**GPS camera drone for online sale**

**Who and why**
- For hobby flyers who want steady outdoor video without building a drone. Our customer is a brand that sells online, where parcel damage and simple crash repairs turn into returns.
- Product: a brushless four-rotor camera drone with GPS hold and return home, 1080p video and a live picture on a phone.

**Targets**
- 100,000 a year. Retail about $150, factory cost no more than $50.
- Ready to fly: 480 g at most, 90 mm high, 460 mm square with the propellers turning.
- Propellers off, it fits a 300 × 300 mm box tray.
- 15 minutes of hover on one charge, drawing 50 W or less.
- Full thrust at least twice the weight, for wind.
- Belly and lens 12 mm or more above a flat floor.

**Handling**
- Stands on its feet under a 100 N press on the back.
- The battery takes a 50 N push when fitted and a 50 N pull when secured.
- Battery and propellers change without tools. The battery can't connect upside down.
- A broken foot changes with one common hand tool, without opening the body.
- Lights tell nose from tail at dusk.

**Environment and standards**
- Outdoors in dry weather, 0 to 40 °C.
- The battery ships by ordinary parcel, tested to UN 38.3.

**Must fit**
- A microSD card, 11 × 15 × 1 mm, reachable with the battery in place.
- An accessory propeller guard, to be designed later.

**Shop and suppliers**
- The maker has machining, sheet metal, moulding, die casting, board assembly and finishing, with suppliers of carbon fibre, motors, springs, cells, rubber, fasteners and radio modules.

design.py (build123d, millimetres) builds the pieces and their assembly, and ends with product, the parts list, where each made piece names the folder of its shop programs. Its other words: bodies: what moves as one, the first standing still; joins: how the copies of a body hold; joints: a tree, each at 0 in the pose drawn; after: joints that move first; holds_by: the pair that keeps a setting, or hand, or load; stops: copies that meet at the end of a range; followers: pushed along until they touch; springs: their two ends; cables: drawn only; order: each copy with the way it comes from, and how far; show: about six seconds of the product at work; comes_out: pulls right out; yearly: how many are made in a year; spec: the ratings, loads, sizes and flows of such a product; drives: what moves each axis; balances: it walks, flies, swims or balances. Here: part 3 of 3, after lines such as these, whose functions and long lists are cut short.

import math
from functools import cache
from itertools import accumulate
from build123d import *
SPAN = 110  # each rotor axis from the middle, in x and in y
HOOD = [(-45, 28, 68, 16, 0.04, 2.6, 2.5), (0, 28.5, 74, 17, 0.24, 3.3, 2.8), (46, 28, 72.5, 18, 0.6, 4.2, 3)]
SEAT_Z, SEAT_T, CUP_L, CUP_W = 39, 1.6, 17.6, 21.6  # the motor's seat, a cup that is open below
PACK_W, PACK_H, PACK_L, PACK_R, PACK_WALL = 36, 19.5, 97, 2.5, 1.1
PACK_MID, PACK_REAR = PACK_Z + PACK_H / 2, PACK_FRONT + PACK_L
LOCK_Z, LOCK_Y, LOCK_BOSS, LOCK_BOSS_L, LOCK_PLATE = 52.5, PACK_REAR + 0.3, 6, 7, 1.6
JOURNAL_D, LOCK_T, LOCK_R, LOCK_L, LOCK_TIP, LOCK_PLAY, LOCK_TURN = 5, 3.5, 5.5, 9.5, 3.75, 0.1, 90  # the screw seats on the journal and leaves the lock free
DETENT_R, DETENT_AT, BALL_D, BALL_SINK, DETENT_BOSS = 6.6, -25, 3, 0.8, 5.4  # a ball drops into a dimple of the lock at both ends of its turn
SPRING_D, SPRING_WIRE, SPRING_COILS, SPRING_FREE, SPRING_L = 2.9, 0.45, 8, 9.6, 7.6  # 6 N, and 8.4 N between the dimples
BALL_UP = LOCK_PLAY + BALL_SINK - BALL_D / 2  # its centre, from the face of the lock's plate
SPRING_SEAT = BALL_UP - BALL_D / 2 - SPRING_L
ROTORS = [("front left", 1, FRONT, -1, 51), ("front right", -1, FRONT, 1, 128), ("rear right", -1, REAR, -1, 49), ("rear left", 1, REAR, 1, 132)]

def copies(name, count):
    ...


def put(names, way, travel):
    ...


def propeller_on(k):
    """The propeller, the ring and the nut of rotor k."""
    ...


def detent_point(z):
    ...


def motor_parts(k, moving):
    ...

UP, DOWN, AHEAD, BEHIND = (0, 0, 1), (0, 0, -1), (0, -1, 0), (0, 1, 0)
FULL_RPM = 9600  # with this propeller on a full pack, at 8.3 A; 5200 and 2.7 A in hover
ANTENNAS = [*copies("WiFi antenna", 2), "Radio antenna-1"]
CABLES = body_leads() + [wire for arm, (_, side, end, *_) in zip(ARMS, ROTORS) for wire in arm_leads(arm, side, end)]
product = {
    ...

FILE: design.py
    "joints": [
        *({"name": name, "type": "hinge", "on": "frame", "moves": f"{name} rotor", "at": [side * SPAN, end * SPAN, SEAT_Z], "axis": [0, 0, sense]} for name, side, end, sense, _ in ROTORS),
        {"name": "lock", "type": "hinge", "on": "frame", "moves": "lock", "at": [0, LOCK_Y, LOCK_Z], "axis": BEHIND, "range": [0, LOCK_TURN], "holds_by": ["Detent ball-1", "Battery lock-1"]},
        {"name": "detent", "type": "slide", "on": "frame", "moves": "detent", "at": detent_point(BALL_UP), "axis": BEHIND, "range": [-BALL_SINK - 0.2, 0]},
        {"name": "battery", "type": "slide", "on": "frame", "moves": "battery", "at": [0, PACK_REAR, PACK_MID], "axis": BEHIND, "range": [0, PACK_L + 3], "after": {"lock": LOCK_TURN}, "comes_out": True},
    ],
    "stops": [{"joint": "battery", "at": 0, "between": ["Battery lid-1", "Battery bay-1"]},
              *({"joint": "lock", "at": angle, "between": ["Battery lock-1", "Battery bay-1"]} for angle in (0, LOCK_TURN))],
    "followers": [{"joint": "detent", "between": ["Detent ball-1", "Battery lock-1"], "toward": 1}],
    "springs": [{"copy": "Detent spring-1", "from": ["frame", detent_point(SPRING_SEAT)], "to": ["detent", detent_point(SPRING_SEAT + SPRING_L)]}],
    "drives": [{"joint": name, "by": [f"Motor stator-{k + 1}", f"Motor rotor-{k + 1}"], "rated": 0.03, "peak": 0.042, "speed": 6 * FULL_RPM, "brake": False} for k, (name, *_) in enumerate(ROTORS)],  # 6 A and 8.3 A at 5.3 mN m an ampere
    "balances": True,
    "cables": CABLES,
    "order": [
        {"put": ["Bottom shell-1"]},
        {"put": ["Camera-1"], "path": [[0, 0, 1.08], [0, 14, 0], [0, 0, 40]]},
        put(["Camera bezel-1"], AHEAD, 12),
        put(["Chin light-1"], UP, 40),
        {"group": "video", "steps": [{"put": ["Video board-1"]}, put(["Video heat sink-1"], DOWN, 10)]},
        put(["@video"], UP, 40),
        put(copies("Video screw", 2), UP, 30),
        put(ANTENNAS, UP, 40),
        # each motor comes with its speed controller and that one's plug, soldered on the bench; the leads are pressed into the combs
        *(put(motor_parts(k, False) + motor_parts(k, True) + [f"Speed controller-{k + 1}"], UP, 20) for k in range(4)),
        put(copies("Motor screw", 16), DOWN, 25),
        put(copies("Controller screw", 8), UP, 15),
        # the battery plug's two leads are soldered to the flight board on the bench; every other lead is plugged in
        {"group": "flight", "steps": [{"put": ["Flight board-1"]}, put(["Barometer foam-1", *copies("Board damper", 4)], UP, 8)]},
        {"group": "bay", "steps": [
            {"put": ["Battery bay-1"]}, put(["Battery plug-1"], DOWN, 20), put(copies("Plug screw", 2), DOWN, 12), put(["@flight"], UP, 15), put(copies("Board screw", 4), UP, 15)]},
        put(["@bay"], UP, 30),
        put(copies("Bay screw", 4), UP, 25),
        *({"group": f"foot {k}", "steps": [{"put": [f"Foot lens-{k}"]}, put([f"Foot tip-{k}"], DOWN, 10), put([f"Lamp board-{k}"], UP, 10), put([f"Lamp screw-{k}"], UP, 12)]} for k in range(1, 5)),
        *(put([f"@foot {k}"], DOWN, 15) for k in range(1, 5)),  # each on its lead, whose plug comes down through the pod's floor
        put(copies("Foot screw", 8), DOWN, 25),
        {"group": "canopy", "steps": [{"put": ["Top shell-1"]}, put(["GPS module-1", "Compass board-1"], DOWN, 35), put(copies("GPS screw", 2) + copies("Compass screw", 2), DOWN, 30)]},
        put(["@canopy"], UP, 50),
        put(copies("Shell screw", 10), DOWN, 45),
        *({"group": f"propeller {k + 1}", "steps": [{"put": propeller_on(k)[:1]}, *(put([name], UP, 15) for name in propeller_on(k)[1:])]} for k in range(4)),
        *(put([f"@propeller {k}"], UP, 20) for k in range(1, 5)),
        {"group": "connector", "steps": [{"put": ["Protection board-1"]}, put(["Battery socket-1"], AHEAD, 10)]},
        {"group": "pack", "steps": [
            {"put": ["Battery tray-1"]}, put(["Battery cell-1"], UP, 20), put(["Battery cell-2"], UP, 20), put(["Cell pad-1"], UP, 10),
            put(["@connector"], UP, 20), put(["Battery lid-1"], UP, 15)]},
        put(["@pack"], BEHIND, PACK_L + 10),
        *(put([f"{name}-1"], BEHIND, 15) for name in ("Detent spring", "Detent ball", "Battery lock", "Lock screw")),
    ],
    "show": [
        {"move": {"lock": LOCK_TURN}, "seconds": 0.5}, {"move": {"battery": 55}, "seconds": 0.6}, {"move": {"battery": 0}, "seconds": 0.6}, {"move": {"lock": 0}, "seconds": 0.5},
        {"light": True, "seconds": 0.4},
        {"move": {name: 360 for name, *_ in ROTORS}, "seconds": 1.2},
        {"move": {name: 3240 for name, *_ in ROTORS}, "seconds": 2.6, "steady": True},
    ],
    "spec": {"size": [None, None, 80], "grams": 430, "volts": 7.4, "watts": 50, "run_hours": 0.25, "rpm": FULL_RPM,  # watts: in hover
             "loads": [{"on": "Top shell-1", "newtons": 100, "way": DOWN, "at": [0, 0, HOOD[1][2]]}, {"joint": "battery", "newtons": 50},  # a hand on the back, and on the pack
                       {"on": "Battery lock-1", "newtons": 50, "way": BEHIND, "at": [0, LOCK_Y, LOCK_Z - LOCK_L]}]},  # the pack pulled against the shut lock
}
